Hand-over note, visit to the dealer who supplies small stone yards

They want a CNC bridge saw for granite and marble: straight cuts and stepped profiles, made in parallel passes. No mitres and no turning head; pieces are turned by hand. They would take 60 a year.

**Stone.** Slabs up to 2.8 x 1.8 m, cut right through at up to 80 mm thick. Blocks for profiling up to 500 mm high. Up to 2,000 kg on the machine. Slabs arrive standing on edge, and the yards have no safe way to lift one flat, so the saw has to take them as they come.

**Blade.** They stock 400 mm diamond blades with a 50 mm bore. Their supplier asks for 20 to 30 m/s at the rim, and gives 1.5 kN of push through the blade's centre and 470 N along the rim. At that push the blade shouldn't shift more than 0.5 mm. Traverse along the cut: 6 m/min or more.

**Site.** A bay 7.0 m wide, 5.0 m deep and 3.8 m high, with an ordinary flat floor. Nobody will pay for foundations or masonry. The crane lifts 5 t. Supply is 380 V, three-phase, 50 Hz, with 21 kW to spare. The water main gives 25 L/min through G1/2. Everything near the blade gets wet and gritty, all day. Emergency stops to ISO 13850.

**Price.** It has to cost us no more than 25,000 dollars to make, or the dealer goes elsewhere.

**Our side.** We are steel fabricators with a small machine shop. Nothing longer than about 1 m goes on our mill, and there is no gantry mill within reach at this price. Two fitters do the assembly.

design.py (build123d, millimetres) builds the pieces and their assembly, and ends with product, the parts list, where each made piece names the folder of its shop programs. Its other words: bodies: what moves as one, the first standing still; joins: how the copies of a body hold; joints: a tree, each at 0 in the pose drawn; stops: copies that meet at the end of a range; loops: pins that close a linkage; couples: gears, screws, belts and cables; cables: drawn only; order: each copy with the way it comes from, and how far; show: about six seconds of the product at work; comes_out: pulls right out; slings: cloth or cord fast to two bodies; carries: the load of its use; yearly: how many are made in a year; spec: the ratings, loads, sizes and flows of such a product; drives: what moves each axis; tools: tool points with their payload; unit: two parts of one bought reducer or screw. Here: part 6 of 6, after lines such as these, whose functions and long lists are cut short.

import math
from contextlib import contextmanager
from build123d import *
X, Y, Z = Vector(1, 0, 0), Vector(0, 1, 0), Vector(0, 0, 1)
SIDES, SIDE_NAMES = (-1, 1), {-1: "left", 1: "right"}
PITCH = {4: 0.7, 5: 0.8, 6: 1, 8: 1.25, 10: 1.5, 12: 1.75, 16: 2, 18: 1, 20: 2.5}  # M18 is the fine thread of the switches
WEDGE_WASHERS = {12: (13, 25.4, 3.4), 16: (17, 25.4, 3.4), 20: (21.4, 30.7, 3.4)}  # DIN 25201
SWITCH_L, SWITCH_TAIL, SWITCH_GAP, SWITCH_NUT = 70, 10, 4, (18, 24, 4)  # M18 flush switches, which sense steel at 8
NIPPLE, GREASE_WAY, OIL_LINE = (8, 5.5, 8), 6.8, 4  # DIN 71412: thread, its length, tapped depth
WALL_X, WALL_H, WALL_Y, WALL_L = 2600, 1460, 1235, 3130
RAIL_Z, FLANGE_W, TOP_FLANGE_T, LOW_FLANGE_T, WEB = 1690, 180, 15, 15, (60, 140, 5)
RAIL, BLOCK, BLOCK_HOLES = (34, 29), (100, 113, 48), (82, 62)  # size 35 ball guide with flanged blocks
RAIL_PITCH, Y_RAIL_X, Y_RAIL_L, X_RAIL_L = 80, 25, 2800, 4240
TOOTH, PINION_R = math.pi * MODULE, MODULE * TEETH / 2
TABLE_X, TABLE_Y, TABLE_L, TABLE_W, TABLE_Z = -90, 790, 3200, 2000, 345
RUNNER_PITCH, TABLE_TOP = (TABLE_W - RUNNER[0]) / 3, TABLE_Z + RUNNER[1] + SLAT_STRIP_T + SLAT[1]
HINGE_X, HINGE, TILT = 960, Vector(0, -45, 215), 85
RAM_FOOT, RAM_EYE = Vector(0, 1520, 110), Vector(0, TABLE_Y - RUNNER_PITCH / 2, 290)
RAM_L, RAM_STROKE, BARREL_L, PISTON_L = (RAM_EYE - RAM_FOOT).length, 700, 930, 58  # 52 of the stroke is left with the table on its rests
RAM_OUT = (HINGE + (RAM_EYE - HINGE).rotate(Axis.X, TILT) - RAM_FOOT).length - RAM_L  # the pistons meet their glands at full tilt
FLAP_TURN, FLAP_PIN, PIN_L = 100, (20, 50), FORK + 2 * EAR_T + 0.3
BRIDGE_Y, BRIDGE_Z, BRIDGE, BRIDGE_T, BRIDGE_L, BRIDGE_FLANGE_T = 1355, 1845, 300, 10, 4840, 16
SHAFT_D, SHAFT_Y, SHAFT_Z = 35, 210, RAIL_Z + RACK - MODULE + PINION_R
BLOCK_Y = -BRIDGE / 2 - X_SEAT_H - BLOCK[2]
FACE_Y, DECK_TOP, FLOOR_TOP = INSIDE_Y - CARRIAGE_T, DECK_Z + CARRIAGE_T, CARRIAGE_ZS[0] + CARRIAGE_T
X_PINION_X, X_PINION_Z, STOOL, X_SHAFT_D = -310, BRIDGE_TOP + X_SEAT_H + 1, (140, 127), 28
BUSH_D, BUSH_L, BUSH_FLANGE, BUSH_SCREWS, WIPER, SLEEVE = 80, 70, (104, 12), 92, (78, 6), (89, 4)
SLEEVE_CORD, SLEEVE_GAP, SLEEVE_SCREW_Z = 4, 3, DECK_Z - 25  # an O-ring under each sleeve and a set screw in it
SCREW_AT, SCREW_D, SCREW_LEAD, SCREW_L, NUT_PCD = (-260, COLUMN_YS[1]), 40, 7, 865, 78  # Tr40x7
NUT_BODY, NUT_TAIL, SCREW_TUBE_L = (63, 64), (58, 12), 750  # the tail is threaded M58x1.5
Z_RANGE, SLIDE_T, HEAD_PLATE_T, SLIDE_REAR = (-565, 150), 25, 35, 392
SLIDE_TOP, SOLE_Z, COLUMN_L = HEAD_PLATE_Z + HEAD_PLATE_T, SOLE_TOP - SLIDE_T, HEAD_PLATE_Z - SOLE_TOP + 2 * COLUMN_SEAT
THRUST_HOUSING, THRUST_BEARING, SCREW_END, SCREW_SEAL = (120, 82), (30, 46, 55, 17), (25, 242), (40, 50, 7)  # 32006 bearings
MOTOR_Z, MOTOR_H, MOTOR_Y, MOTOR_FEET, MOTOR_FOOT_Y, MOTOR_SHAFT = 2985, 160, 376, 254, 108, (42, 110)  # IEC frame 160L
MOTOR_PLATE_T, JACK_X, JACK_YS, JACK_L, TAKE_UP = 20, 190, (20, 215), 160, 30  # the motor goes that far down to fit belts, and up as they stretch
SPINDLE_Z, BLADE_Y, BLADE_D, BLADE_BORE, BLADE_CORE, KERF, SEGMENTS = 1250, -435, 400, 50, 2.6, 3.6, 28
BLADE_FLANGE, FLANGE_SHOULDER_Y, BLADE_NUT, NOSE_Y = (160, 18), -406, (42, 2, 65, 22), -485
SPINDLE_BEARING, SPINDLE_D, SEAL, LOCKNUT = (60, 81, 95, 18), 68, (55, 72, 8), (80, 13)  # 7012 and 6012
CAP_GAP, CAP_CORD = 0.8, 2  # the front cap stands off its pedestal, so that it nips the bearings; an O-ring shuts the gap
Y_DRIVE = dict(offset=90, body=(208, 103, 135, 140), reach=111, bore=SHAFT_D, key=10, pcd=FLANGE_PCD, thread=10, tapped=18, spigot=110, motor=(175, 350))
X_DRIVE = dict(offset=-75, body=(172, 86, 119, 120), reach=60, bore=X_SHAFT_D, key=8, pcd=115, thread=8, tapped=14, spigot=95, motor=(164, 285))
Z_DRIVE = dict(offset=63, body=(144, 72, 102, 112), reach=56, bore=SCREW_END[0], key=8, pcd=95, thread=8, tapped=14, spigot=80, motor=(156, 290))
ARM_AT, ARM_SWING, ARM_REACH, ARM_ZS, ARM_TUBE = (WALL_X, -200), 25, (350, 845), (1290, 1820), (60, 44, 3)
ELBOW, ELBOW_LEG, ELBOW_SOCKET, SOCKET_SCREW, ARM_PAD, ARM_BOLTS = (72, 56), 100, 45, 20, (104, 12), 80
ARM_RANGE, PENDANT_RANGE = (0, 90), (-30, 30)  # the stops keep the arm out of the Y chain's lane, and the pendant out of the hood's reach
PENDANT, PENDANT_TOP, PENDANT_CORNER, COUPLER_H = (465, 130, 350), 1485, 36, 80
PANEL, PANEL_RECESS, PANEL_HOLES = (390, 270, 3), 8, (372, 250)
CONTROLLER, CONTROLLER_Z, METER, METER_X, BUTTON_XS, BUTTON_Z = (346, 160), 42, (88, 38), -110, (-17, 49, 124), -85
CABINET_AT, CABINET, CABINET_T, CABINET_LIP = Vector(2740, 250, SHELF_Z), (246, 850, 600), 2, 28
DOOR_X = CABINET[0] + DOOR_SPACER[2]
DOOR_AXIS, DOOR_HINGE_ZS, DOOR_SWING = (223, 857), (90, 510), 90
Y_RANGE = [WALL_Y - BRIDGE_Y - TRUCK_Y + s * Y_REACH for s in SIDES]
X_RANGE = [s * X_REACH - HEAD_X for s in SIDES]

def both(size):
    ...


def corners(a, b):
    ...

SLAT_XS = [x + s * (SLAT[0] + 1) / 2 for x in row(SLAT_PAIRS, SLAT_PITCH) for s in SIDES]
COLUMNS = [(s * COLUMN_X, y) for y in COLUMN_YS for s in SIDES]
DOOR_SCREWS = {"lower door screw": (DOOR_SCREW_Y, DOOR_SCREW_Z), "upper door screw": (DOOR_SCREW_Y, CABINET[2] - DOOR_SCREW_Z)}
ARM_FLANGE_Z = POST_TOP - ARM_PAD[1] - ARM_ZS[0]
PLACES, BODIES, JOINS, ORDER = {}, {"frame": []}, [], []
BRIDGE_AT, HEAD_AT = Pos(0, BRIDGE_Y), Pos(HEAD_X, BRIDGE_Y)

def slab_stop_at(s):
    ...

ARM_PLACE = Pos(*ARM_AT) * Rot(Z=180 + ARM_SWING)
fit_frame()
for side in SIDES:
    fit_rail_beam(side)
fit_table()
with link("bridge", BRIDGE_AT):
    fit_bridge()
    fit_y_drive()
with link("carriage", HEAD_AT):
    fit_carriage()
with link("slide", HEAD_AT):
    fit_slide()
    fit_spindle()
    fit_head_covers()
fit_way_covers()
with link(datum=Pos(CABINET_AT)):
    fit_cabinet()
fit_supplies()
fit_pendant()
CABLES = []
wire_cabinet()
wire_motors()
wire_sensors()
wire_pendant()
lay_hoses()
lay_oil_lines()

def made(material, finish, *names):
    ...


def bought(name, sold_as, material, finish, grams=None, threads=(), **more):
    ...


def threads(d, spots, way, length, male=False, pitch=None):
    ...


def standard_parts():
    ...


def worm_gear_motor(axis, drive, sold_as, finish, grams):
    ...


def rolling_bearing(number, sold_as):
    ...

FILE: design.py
def locking_thread(bore, z):
    return threads(6, [(-bore / 2, 0, z)], -X, 6)


def socket_thread(*spots):
    return threads(6, [Vector(spot) - Y * (ARM_TUBE[1] / 2) for spot in spots], -Y, (ELBOW[1] - ARM_TUBE[1]) / 2)


def hinge(name, on, moves, at, axis, **more):
    return {"name": name, "type": "hinge", "on": on, "moves": moves, "at": at, "axis": axis, **more}


def slide(name, on, moves, at, axis, travel):
    return {"name": name, "type": "slide", "on": on, "moves": moves, "at": at, "axis": axis, "range": travel}


def on_head(x, y, z):
    return (HEAD_AT * Pos(x, y, z)).position


S235, S355 = "mild steel S235", "structural steel S355"
GREY, YELLOW, BLUE, PALE = "#454d57 paint", "#d2930f paint", "#2f3f66 paint", "#a9bba4 paint"
GUIDE, CASE, CNC = "linear ball guide HGW35", "aluminium pendant enclosure 465 x 350 x 130 with handles and friction swivel coupler", "stone saw CNC controller 24 V 15 W"
MAIN, LEAD, RAM = "induction motor Y160L-4 380 V 15 kW 1460 rpm with spring-applied brake, 60 N m", "lead screw Tr40x7 with bronze flange nut, oil port and protection tube", f"hydraulic cylinder 80/50 x {RAM_STROKE}, 160 bar, with bronze-bushed eyes, end cushion and load-holding valve"
BASE_JOINT, DOOR_HINGE = "support arm base joint 44/60, swivelling, with friction brake", "corner hinge for a cabinet door, with a stop at 90 degrees"
BUTTON_THREAD = threads(22, [(0, 0, 0)], -Z, 14, True, 1.5)
RAM_WAY = (RAM_EYE - RAM_FOOT).normalized()
PER_MM, DOOR_SCREW_TURN = math.degrees(1 / PINION_R), 13 * 360

product = {
    "name": "One-piece CNC bridge saw for stone",
    "yearly": 60,
    "pieces": {
        **made(S235, GREY, "Foot", "Foot rib", "Post", "Leg", "Base tie", "Long sill", "Short sill", "Gusset", "Wide wall sheet", "Narrow wall sheet", "Wall top",
               "Wall cap", "Wing cheek", "Wing back", "Hinge ear", "Ram ear", "Table rest", "Arm pad", "Low flange", "Rail web", "Top flange", "Rail rib", "Rail end", "Rail head", "Rack strip", "Rail stop", "Stop post",
               "Limit dog", "Bridge dog", "Table edge", "Table side", "Table runner", "Table joist", "Hinge arm", "Lift lug", "Stop keeper", "Bridge floor",
               "Bridge front", "Bridge back", "Bridge top", "Diaphragm", "Bridge flange", "Rail pad", "Rack pad", "Pillow pad", "Ledge pad", "Bridge tray", "Rail ledge", "Switch bracket"),
        **made(S355, GREY, "Left base beam", "Base beam", "Right base beam", "Beam diaphragm", "Hinge joist", "Keeper cover", "Slab stop"),
        **made(S355, YELLOW, "Carriage cheek"),
        **made(S235, "#26282b paint", "Shelf arm", "Tray arm", "Wall tray"),
        **made(S235, YELLOW, "Inner truck plate", "Outer truck plate", "Truck shoe", "Truck web", "Truck end", "Truck shelf", "Laser arm", "Left cover", "Right cover", "Carriage deck", "Carriage face",
               "Carriage back", "Carriage floor", "Chain post", "Carriage shelf", "Column sleeve", "Head plate", "Sole plate", "Slide cover", "Slat strip"),
        **made(S235, "#7d8280 paint", "Motor plate", "Guard plate", "Guard stud", "Wing rim", "Guard band", "Guard back", "Spindle tube", "Pedestal"),
        **made(S235, PALE, "Cabinet shell", "Cabinet rear", "Cabinet door", "Chassis stud"),
        **made("steel DC01", PALE, "Cabinet front"),
        **made("galvanised steel DX51D", "zinc steel", "Chassis plate"),
        **made(S235, "zinc steel", "Pin washer", "Pulley washer", "Pinion washer", "Switch plate", "Switch angle", "Rod arm", "Depth dog"),
        **made("steel C45", "blackened steel", "Pinion", "Coupling", "Thrust housing"),
        **made("steel C45", "steel", "Y rack", "X rack", "Cross shaft", "Stub shaft", "Short stub shaft"),
        **made("steel C45", "zinc steel", "Pivot pin", "Bearing cap", "Inner flange", "Outer flange"),
        **made("alloy steel 42CrMo4", "steel", "Spindle", "Feed shaft"),
        **made("hardened shaft steel", "chrome", "Column"),
        **made("cast iron", "blackened steel", "Motor pulley", "Spindle pulley"),
        **made("phosphor bronze", "bronze", "Hinge bush", "Column bush"),
        **made("stainless steel 304", "stainless steel", "Hood back", "Hood rim", "Hood stud", "Hood front", "Hood ring", "Hood boss", "Hood rib", "Skirt strip", "Depth rod", "Levelling stud"),
        **made("aluminium 6061-T6", "aluminium", "Feed stool", "Bellows ledge", "Bellows guide"),
        **made("aluminium 5052-H32", "aluminium", "Name plate", "Pendant panel"),
        **made("aluminium 6063-T6", "#d6d6d6 paint", "Short arm tube", "Upright arm tube", "Long arm tube", "Drop arm tube"),
        **made("rubber EPDM", "#8a4650 rubber", "Skirt"),
        **made("pine", "pine", "Slat"),
        **standard_parts(),
        "Jack stud": {"bought": f"ROD M20x{JACK_L}"},
        **{f"Wedge washer M{d}": {"bought": f"wedge-lock washer pair DIN 25201 for M{d}", "material": "steel", "finish": "zinc steel"} for d in WEDGE_WASHERS},
        **bought("Large washer M6", "large washer ISO 7093 for M6", "steel", "zinc steel"),
        **bought("Heavy washer M20", "heavy washer DIN 7349 for M20", "steel", "zinc steel"), **bought("Pillow shim", "laminated shim for UCP207, 5 thick before peeling", "stainless steel", "stainless steel"),
        **{name: bought("", "steel-filled epoxy casting resin for machine guides", "epoxy resin", "#55585c plastic")[""] for name in PLACES if name.endswith(" bed")},
        **bought("Spring pin", "slotted spring pin 10 x 60, heavy", "spring steel", "blackened steel"), **bought("Grooved pin", "half-length grooved pin 20 x 50", "steel", "zinc steel"),
        **bought("Arm screw", "dog-point set screw M6 x 10", "steel", "zinc steel", threads=threads(6, [(0, 0, 0)], -Z, 7, True)),
        **{name: {"bought": f"DIN 6885 parallel key {name[4:]}", "material": "steel", "finish": "steel"} for name in PLACES if name.startswith("Key ")},
        **bought("Y rail", GUIDE, "bearing steel", "steel"), **bought("X rail", GUIDE, "bearing steel", "steel"),
        **{f"{axis} block": bought("", GUIDE, "bearing steel", "steel", 1560, threads(10, [(x, y, BLOCK[2]) for x, y in corners(*BLOCK_HOLES)], -Z, 18))[""] for axis in "XY"},
        **bought("Buffer", "rubber buffer 30 x 30 with M8 stud", "rubber", "black rubber", threads=threads(8, [(0, 0, 0)], -Z, 15, True)),
        **bought("Limit switch", "inductive proximity switch M18 24 V, flush, 8 mm, IP67", "brass", "nickel", 90, threads(18, [(0, 0, SWITCH_L)], -Z, SWITCH_L, True)),
        **bought("Switch nut", "locknut M18x1", "brass", "nickel", threads=threads(18, [(0, 0, 0)], Z, SWITCH_NUT[2])),
        **worm_gear_motor("Y", Y_DRIVE, "worm gear motor NMRV090 reducer 60:1, 380 V 1.5 kW with brake", "#23272e paint", (12000, 27000)),
        **worm_gear_motor("X", X_DRIVE, "worm gear motor NMRV075 reducer 40:1, 380 V 1.5 kW", BLUE, (8500, 20000)),
        **worm_gear_motor("Z", Z_DRIVE, "worm gear motor NMRV063 reducer 10:1, 380 V 0.75 kW with brake", BLUE, (6000, 16000)),
        **{name: entry for axis, bore in (("X", X_SHAFT_D), ("Y", SHAFT_D), ("Z", SCREW_END[0])) for sold_as in [f"hollow-shaft encoder 24 V 2500 ppr, bore {bore}"] for name, entry in
           {**bought(f"{axis} encoder", sold_as, "aluminium", "black paint", 250), **bought(f"{axis} encoder hub", sold_as, "aluminium", "aluminium", threads=locking_thread(bore, 34))}.items()},
        **bought("Pillow block", "pillow block bearing UCP207", "cast iron", "#2f5a8a paint", 1200),
        **bought("Insert ring", "pillow block bearing UCP207", "bearing steel", "steel", threads=locking_thread(SHAFT_D, 22)),
        **bought("Flange bearing", "flange bearing UCF207", "cast iron", "#2f5a8a paint", 1200),
        **bought("Flange bearing ring", "flange bearing UCF207", "bearing steel", "steel", threads=locking_thread(SHAFT_D, 22)),
        **rolling_bearing(3207, "sealed double-row ball bearing 3207"), **rolling_bearing(6012, "sealed ball bearing 6012"),
        **rolling_bearing(7012, "angular contact ball bearing 7012, matched"), **rolling_bearing(32006, "tapered roller bearing 32006, matched"),
        **bought("Locknut KMK6", "self-locking bearing nut KMK6 M30x1.5", "steel", "steel", threads=threads(30, [(0, 0, 0)], Z, 9, pitch=1.5)),
        **bought("Locknut KMK12", "self-locking bearing nut KMK12 M60x2", "steel", "steel", threads=threads(60, [(0, 0, 0)], Z, LOCKNUT[1], pitch=2)),
        **bought("Lead screw", LEAD, "steel", "steel", threads=threads(30, [(0, 0, 50)], -Z, 17, True, 1.5)),
        **bought("Lead nut", LEAD, "bronze", "bronze", threads=threads(NUT_TAIL[0], [(0, 0, -NUT_BODY[1])], -Z, NUT_TAIL[1], True, 1.5)),
        **bought("Screw tube", LEAD, "steel", "black paint", threads=threads(NUT_TAIL[0], [(0, 0, -NUT_BODY[1])], -Z, NUT_TAIL[1] + 4, pitch=1.5)),
        **bought("Bearing cover", "push-on end cover for UCF207", "PP", "black plastic"),
        **bought("Wiper", "rod wiper seal 70 x 78 x 6", "rubber NBR", "black rubber"), **bought("Shaft seal", "radial lip seal 55 x 72 x 8", "rubber NBR", "black rubber"),
        "Sleeve seal": {"bought": f"ORING {BUSH_D}x{SLEEVE_CORD}"}, "Cap seal": {"bought": f"ORING {SPINDLE_BEARING[2]}x{CAP_CORD}"},
        **bought("Screw seal", "radial lip seal 40 x 50 x 7", "rubber NBR", "black rubber"),
        **bought("Small grommet", "push-in grommet 14 / 8", "rubber EPDM", "black rubber"), **bought("Large grommet", "push-in grommet 50 / 44", "rubber EPDM", "black rubber"),
        **bought("Door gasket", "self-adhesive closed-cell EPDM foam strip 10 x 3", "foam", "black rubber"), **bought("Door spacer", "self-adhesive nylon spacer 5.3 x 9 x 2", "PA6", "black plastic"),
        **bought("Fixed leaf", DOOR_HINGE, "zinc", "black paint"), **bought("Door leaf", DOOR_HINGE, "zinc", "black paint"),
        **bought("Blanking plug", "push-in blanking plug for an M16 gland hole", "rubber EPDM", "black rubber"),
        **bought("Earth lug", "ring cable lug M6 for 10 mm2", "copper", "nickel"),
        **bought("Isolator handle", "lockable door handle with shaft, 22 mm", "PA6", "#c8202c plastic", 110, BUTTON_THREAD),
        **bought("Main motor", MAIN, "cast iron", "#3c5a5c paint", 150000), **bought("Motor grille", MAIN, "steel", "#8d9392 paint", 500),

        **bought("Motor shaft", MAIN, "steel", "steel", threads=threads(16, [(0, 0, MOTOR_SHAFT[1])], -Z, 36)),
        **bought("V-belt", "cogged narrow V-belt XPB 3900, of a matched set", "rubber", "black rubber"),
        **bought("Blade", "diamond saw blade for granite 400 x 3.6 x 50", "steel", "#58a08e paint"),
        **bought("Blade nut", "hexagon nut M42x2 left-hand", "steel", "zinc steel", threads=threads(BLADE_NUT[0], [(0, 0, 0)], Z, BLADE_NUT[3], pitch=BLADE_NUT[1])),
        **bought("Ram barrel", RAM, "steel", GREY), **bought("Ram rod", RAM, "steel", "chrome"),
        **bought("Power pack", "hydraulic power pack 380 V 2.2 kW, 160 bar, with 24 V valve", "steel", "#222224 paint", 55000),
        **bought("Water valve", "solenoid water valve G1/2 24 V 8 W with flow switch", "brass", "brass", 900),
        **bought("Hood valve", "ball valve G1/2 with tee and clip", "brass", "nickel", 550, threads(16, [(0, -25, 0), (0, 13, 0)], Y, 12, pitch=1.5)),
        **bought("Nozzle", "jointed coolant hose with nozzle", "acetal (POM)", "#1d2450 plastic", 70, threads(16, [(0, 0, 0)], -Y, 10, True, 1.5)),
        **bought("Line laser", "line laser 650 nm 24 V, IP67, on a clamping ball mount", "aluminium", "black paint", 160), **bought("Fibre sensor", "optical fibre sensor 24 V", "ABS", "black plastic", 30),
        **bought("Junction box", "sensor junction box 24 V, IP67", "PA6", "black plastic", 150), **bought("Beacon", "warning lamp 24 V 3 W", "PC", "#d81e3a plastic", 350),
        **bought("Oil pump", "lubricating oil pump 24 V 20 W", "aluminium", "#8d9a92 paint", 1800),
        **bought("Oil distributor", "metering oil distributor, 7 outlets", "brass", "nickel", 350),
        **bought("Oil tee", "metering oil tee for 4 mm tube, with M8 stud", "brass", "nickel", threads=threads(8, [(0, 0, 0)], -Z, 12, True)),
        **bought("Oil fitting", "banjo fitting M6 for 4 mm tube", "brass", "nickel", threads=threads(6, [(0, 0, 0)], -Z, 4, True)),
        **bought("Grease nipple", "grease nipple DIN 71412 M8", "steel", "zinc steel", threads=threads(NIPPLE[0], [(0, 0, 0)], -Z, NIPPLE[1], True)),
        **bought("Knob", "clamping knob M8", "PA6", "#d8434f plastic", 30, threads(8, [(0, 0, 14)], -Z, 14, True)),
        **{name: bought("", "pleated way bellows with sliding stiffeners and end frames", "fabric", "#22262f fabric")[""] for name in PLACES if " bellows " in name},
        **bought("Flap washer", "disc spring DIN 2093 B 40", "stainless spring steel 301", "stainless steel"),
        **bought("Cable drag chain X", "nylon cable drag chain 45 x 75", "PA6", "#2b2b30 plastic"),
        **bought("Cable drag chain Y", "nylon cable drag chain 45 x 110", "PA6", "#1e1e20 plastic"),
        **bought("Inverter", "frequency inverter 380 V 2.2 kW", "ABS", "#33363b plastic", 1800), **bought("Soft starter", "soft starter 380 V 15 kW", "ABS", "#33363b plastic", 4500),
        **bought("DIN rail", "DIN rail 35 x 7.5", "steel", "zinc steel"),
        **{name: bought("", sold_as, "PA6", "#d9d9d4 plastic", grams)[""] for name, sold_as, grams in (
            ("Isolator", "lockable isolator and main circuit breaker 380 V 50 A", 450), ("Breaker", "motor circuit breaker 380 V with overload trip", 330), ("Contactor", "contactor 380 V 50 A, coil 24 V, with mirror contact", 500),
            ("Power supply", "power supply 24 V 120 W", 550), ("Safety relay", "two-channel safety relay 24 V with monitored manual reset and feedback loop", 200), ("PLC", "PLC 24 V with counter inputs", 600), ("Terminal strip", "terminal blocks", 1100))},
        **bought("Filter fan", "filter fan with gasket, IP54, 24 V 6 W, 55 m3/h", "ABS", "#1d1d26 plastic", 350), **bought("Outlet filter", "cabinet outlet filter with gasket, IP54, 130 x 130", "ABS", "#1d1d26 plastic", 120),
        **bought("Entry frame", "cable entry frame with grommets and strain relief", "PA6", "black plastic"),
        **{name: entry for d in (32, 40) for name, entry in {**bought(f"Gland M{d}", f"cable gland M{d}", "PA6", "black plastic", threads=threads(d, [(0, 0, 0)], -Z, 14, True, 1.5)),
           **bought(f"Gland nut M{d}", f"gland locknut M{d}", "PA6", "black plastic", threads=threads(d, [(0, 0, 0)], Z, 6, pitch=1.5))}.items()},
        **bought("Stop button", "emergency stop button 22 mm, two contacts, 24 V", "PA6", "#c8202c plastic", 45, BUTTON_THREAD),
        **bought("Start button", "push button 22 mm 24 V", "PA6", "#128a55 plastic", 40, BUTTON_THREAD),
        **bought("Reset button", "push button 22 mm 24 V", "PA6", "#1f56b0 plastic", 35, BUTTON_THREAD),
        **bought("Selector switch", "selector switch 22 mm 24 V", "PA6", "black plastic", 35, BUTTON_THREAD),
        **bought("Button nut", "button locknut M22", "PA6", "black plastic", threads=threads(22, [(0, 0, 0)], Z, 5, pitch=1.5)),
        **bought("Controller", CNC, "ABS", "#34464f plastic", 1800, threads(4, corners(CONTROLLER[0] - 16, CONTROLLER[1] - 16), Z, 8)),
        **bought("Display", CNC, "glass", "#6fa5dc plastic"), **{name: bought("", CNC, "ABS", "#b9c0c6 plastic")[""] for name in ("Keypad", "Function keys", "Run keys")},
        **bought("Ammeter", "panel ammeter 50 A", "ABS", "white plastic", 90, threads(4, [(x, 0) for x in both(METER[0] - 12)], Z, 8)),
        **bought("Pendant frame", CASE, "aluminium", "aluminium", 4500, threads(4, [(x, PANEL_RECESS, z) for x, z in corners(*PANEL_HOLES)], Y, 12)),
        **bought("Pendant corner", CASE, "PA6", "#2f4a78 plastic"), **bought("Pendant handle", CASE, "aluminium", "aluminium"),
        **bought("Arm coupler", CASE, "aluminium", "#d6d6d6 paint", threads=socket_thread((0, 0, COUPLER_H - SOCKET_SCREW))),
        **bought("Arm elbow", "support arm elbow 44/60", "aluminium", "#d6d6d6 paint", threads=socket_thread((ELBOW_LEG - SOCKET_SCREW, 0, 0), (0, 0, ELBOW_LEG - SOCKET_SCREW))),
        **bought("Arm base", BASE_JOINT, "aluminium", "#d6d6d6 paint"),
        **bought("Arm swivel", BASE_JOINT, "aluminium", "#d6d6d6 paint", threads=socket_thread((ELBOW_LEG - SOCKET_SCREW, 0, 0))),
    },
    "bodies": BODIES,
    "joins": JOINS,
    "joints": [
        slide("Y", "frame", "bridge", (WALL_X + Y_RAIL_X, BRIDGE_Y, RAIL_Z + RAIL[1]), Y, Y_RANGE),
        slide("X", "bridge", "carriage", on_head(0, BLOCK_Y, BRIDGE_Z), X, X_RANGE),
        # Over its last 25 the blade cuts into the slats, which are meant to be cut and renewed.
        slide("Z", "carriage", "slide", on_head(*COLUMNS[0], BRIDGE_Z), Z, Z_RANGE),
        hinge("spindle", "slide", "spindle", on_head(0, 0, SPINDLE_Z), Y),
        # The PLC frees the tilt valve only while the rear Y switch and the upper Z switch are made, and Y, X, Z and the spindle only while the table switch is made.
        # The table tilts only while its key on the pendant is held, with the warning lamp flashing; it stands as soon as the key is let go.
        hinge("tilt", "frame", "table", HINGE + X * TABLE_X, X, range=[0, TILT], after={"Y": Y_RANGE[1], "Z": Z_RANGE[1]}),
        hinge("cross shaft", "bridge", "cross shaft", (0, BRIDGE_Y + SHAFT_Y, SHAFT_Z), X),
        hinge("feed shaft", "carriage", "feed shaft", on_head(X_PINION_X, 0, DECK_TOP), Z),
        hinge("lead screw", "slide", "lead screw", on_head(*SCREW_AT, SLIDE_TOP), Z),
        hinge("motor shaft", "slide", "motor shaft", on_head(0, MOTOR_Y, MOTOR_Z), Y),
        *[hinge(f"{SIDE_NAMES[s]} ram", "frame", f"{SIDE_NAMES[s]} barrel", RAM_FOOT + X * (TABLE_X + s * HINGE_X), X) for s in SIDES],
        *[slide(f"{SIDE_NAMES[s]} rod", f"{SIDE_NAMES[s]} barrel", f"{SIDE_NAMES[s]} rod", RAM_FOOT + X * (TABLE_X + s * HINGE_X), RAM_WAY, [RAM_OUT - RAM_STROKE, RAM_OUT]) for s in SIDES],
        *[hinge(f"{SIDE_NAMES[s]} slab stop", "table", f"{SIDE_NAMES[s]} slab stop", slab_stop_at(s), Y * -s, range=[0, FLAP_TURN], holds_by=[f"Flap washer-{k}", f"Slab stop-{k}"])
          for k, s in enumerate(SIDES, 1)],
        hinge("arm", "frame", "arm", (*ARM_AT, ARM_ZS[0] + ARM_FLANGE_Z), Z, range=ARM_RANGE, holds_by=["Arm base-1", "Arm swivel-1"]),
        hinge("pendant", "arm", "pendant", (ARM_PLACE * Pos(ARM_REACH[1], 0, PENDANT_TOP)).position, Z, range=PENDANT_RANGE, holds_by=["Arm coupler-1", "Pendant frame-1"]),
        *[{"name": name, "type": "screw", "on": "frame", "moves": name, "at": CABINET_AT + Vector(DOOR_X, y, z), "axis": X, "pitch": PITCH[5], "range": [0, DOOR_SCREW_TURN], "comes_out": True}
          for name, (y, z) in DOOR_SCREWS.items()],
        hinge("door", "frame", "door", CABINET_AT + Vector(*DOOR_AXIS, CABINET[2] / 2), Z, range=[0, DOOR_SWING], after=dict.fromkeys(DOOR_SCREWS, DOOR_SCREW_TURN), holds_by="hand"),
    ],
    "stops": [
        {"joint": "tilt", "at": TILT, "between": ["Ram rod-1", "Ram barrel-1"]},
        {"joint": "door", "at": DOOR_SWING, "between": ["Door leaf-1", "Fixed leaf-1"]},
        *[{"joint": "arm", "at": end, "between": ["Arm swivel-1", "Arm base-1"]} for end in ARM_RANGE],
        *[{"joint": "pendant", "at": end, "between": ["Pendant frame-1", "Arm coupler-1"]} for end in PENDANT_RANGE],
    ],
    "loops": [{"between": [f"{SIDE_NAMES[s]} rod", "table"], "at": RAM_EYE + X * (TABLE_X + s * HINGE_X), "axis": X} for s in SIDES],
    "couples": [
        {"follows": "cross shaft", "drive": "Y", "ratio": -PER_MM, "between": ["Pinion-1", "Y rack-1"]},
        {"follows": "feed shaft", "drive": "X", "ratio": -PER_MM, "between": ["Pinion-3", "X rack-1"]},
        {"follows": "lead screw", "drive": "Z", "ratio": 360 / SCREW_LEAD, "between": ["Lead screw-1", "Lead nut-1"], "unit": True},
        {"follows": "motor shaft", "drive": "spindle", "between": ["Motor pulley-1", "Spindle pulley-1"], "belt": "V-belt-1"},
    ],
    "slings": [*[[f"Rail bellows {end}-{k}", "frame", "bridge"] for end in ("front", "rear") for k in (1, 2)],
               ["Bridge bellows left-1", "bridge", "carriage"], ["Bridge bellows right-1", "bridge", "carriage"],
               ["Cable drag chain Y-1", "frame", "bridge"], ["Cable drag chain X-1", "bridge", "carriage"]],
    # Y: 370 N m on pinions of radius 36; X: 280 N m; Z: 40 N m on Tr40x7 at 31%; spindle: 98 N m x 150 / 125 at 95%; tilt: two bores of 80 at 160 bar on a lever of 160, 7 L/min
    "drives": [
        {"joint": "Y", "by": ["Y reducer-1", "Y reducer output-1"], "rated": 10200, "peak": 15000, "speed": 88, "brake": True},
        {"joint": "X", "by": ["X reducer-1", "X reducer output-1"], "rated": 7700, "peak": 11500, "speed": 132},
        {"joint": "Z", "by": ["Z reducer-1", "Z reducer output-1"], "rated": 11000, "peak": 16500, "speed": 16, "brake": True},
        {"joint": "spindle", "by": ["Main motor-1", "Motor shaft-1"], "rated": 112, "peak": 240, "speed": 7300, "brake": True},
        {"joint": "tilt", "by": ["Ram barrel-1", "Ram rod-1"], "rated": 23000, "peak": 25500, "speed": 1.5, "brake": True},
    ],
    "tools": [{"on": "Blade-1", "at": on_head(0, BLADE_Y, SPINDLE_Z), "payload_kg": 150}, {"on": "Blade-1", "at": on_head(0, BLADE_Y, SPINDLE_Z - BLADE_D / 2), "payload_kg": 48}],
    "carries": [{"on": [f"Slat-{k + 1}" for k in range(len(SLAT_XS))], "newtons": 19600}],
    # 380 V, three phases, 45 A: floor duct > terminal strip > isolator with 50 A breaker > two stop contactors in series > motor breakers > soft starter, all in 10 mm2.
    #   PE goes to lugs of its own on chassis, door, and cabinet floor with frame, and with each motor cable to the moving links.
    #   soft starter, 30 A > main motor, 4 x 6 mm2, with a pair for its brake from the starter's line side over its run relay; inverters, 4 A each > Y, X and Z motors, 4 x 1.5 mm2, with a pair for the Y and Z brakes from the inverter's relay;
    #   pump contactor, 5 A > power pack, 4 x 1.5 mm2.
    # 24 V, 5 A, from the power supply, which is fed ahead of the stop contactors:
    #   PLC inputs < X, Y and Z encoders, six limit switches, depth switch and fibre sensor, over three junction boxes on the signal cable; flow switch (valve cable); table switch (its own lead);
    #   PLC outputs > laser, warning lamp and oil pump (signal cable), water and tilt valves (valve cable), pump contactor, and the drivers' commands; the fan runs always;
    #   controller, ammeter, selector and start button on the pendant cable.
    # Emergency stop, ISO 13850: each stop button on its own two-channel lead > safety relay > coils of the stop contactors, which cuts all drives and shuts the brakes.
    #   A third contact of the relay feeds the PLC's outputs and its stop input (lead from relay to PLC), so every command and valve drops, and the PLC clears its cycle.
    #   The relay stays off when the button is pulled out. It arms only as the reset button on the door is let go, and only if the mirror contacts of both stop contactors are shut (a lead each).
    #   The reset starts nothing: the PLC then waits for the start button.
    # Water, 20 L/min: mains > solenoid valve > white hose > ball valve and tee > two nozzles. Oil: power pack > two hoses to each ram.
    # Lubricant: oil pump > distributor > X blocks, lead nut and column sleeves; grease nipples for the Y blocks, the table's six pins and both ends of the spindle.
    "cables": CABLES,
    "order": ORDER,
    "show": [
        {"move": {"Y": -500, "X": 1200, "Z": 100}, "seconds": 1.2},
        {"move": {"Z": TABLE_TOP + BLADE_D / 2 + 1 - SPINDLE_Z, "spindle": 720}, "seconds": 1, "steady": True},
        {"move": {"X": -1400, "spindle": 2520}, "seconds": 2.5, "steady": True},
        {"move": {"Z": Z_RANGE[1], "spindle": 3240}, "seconds": 1, "steady": True},
        {"move": {"Y": Y_RANGE[1], "X": 0}, "seconds": 1},
        {"move": {"left slab stop": FLAP_TURN, "right slab stop": FLAP_TURN}, "seconds": 0.3},
        {"move": {"tilt": TILT}, "seconds": 1.2},
        {"move": {"tilt": 0}, "seconds": 1},
    ],
    "spec": {"grams": 4100000, "volts": 380, "watts": 21000},
}
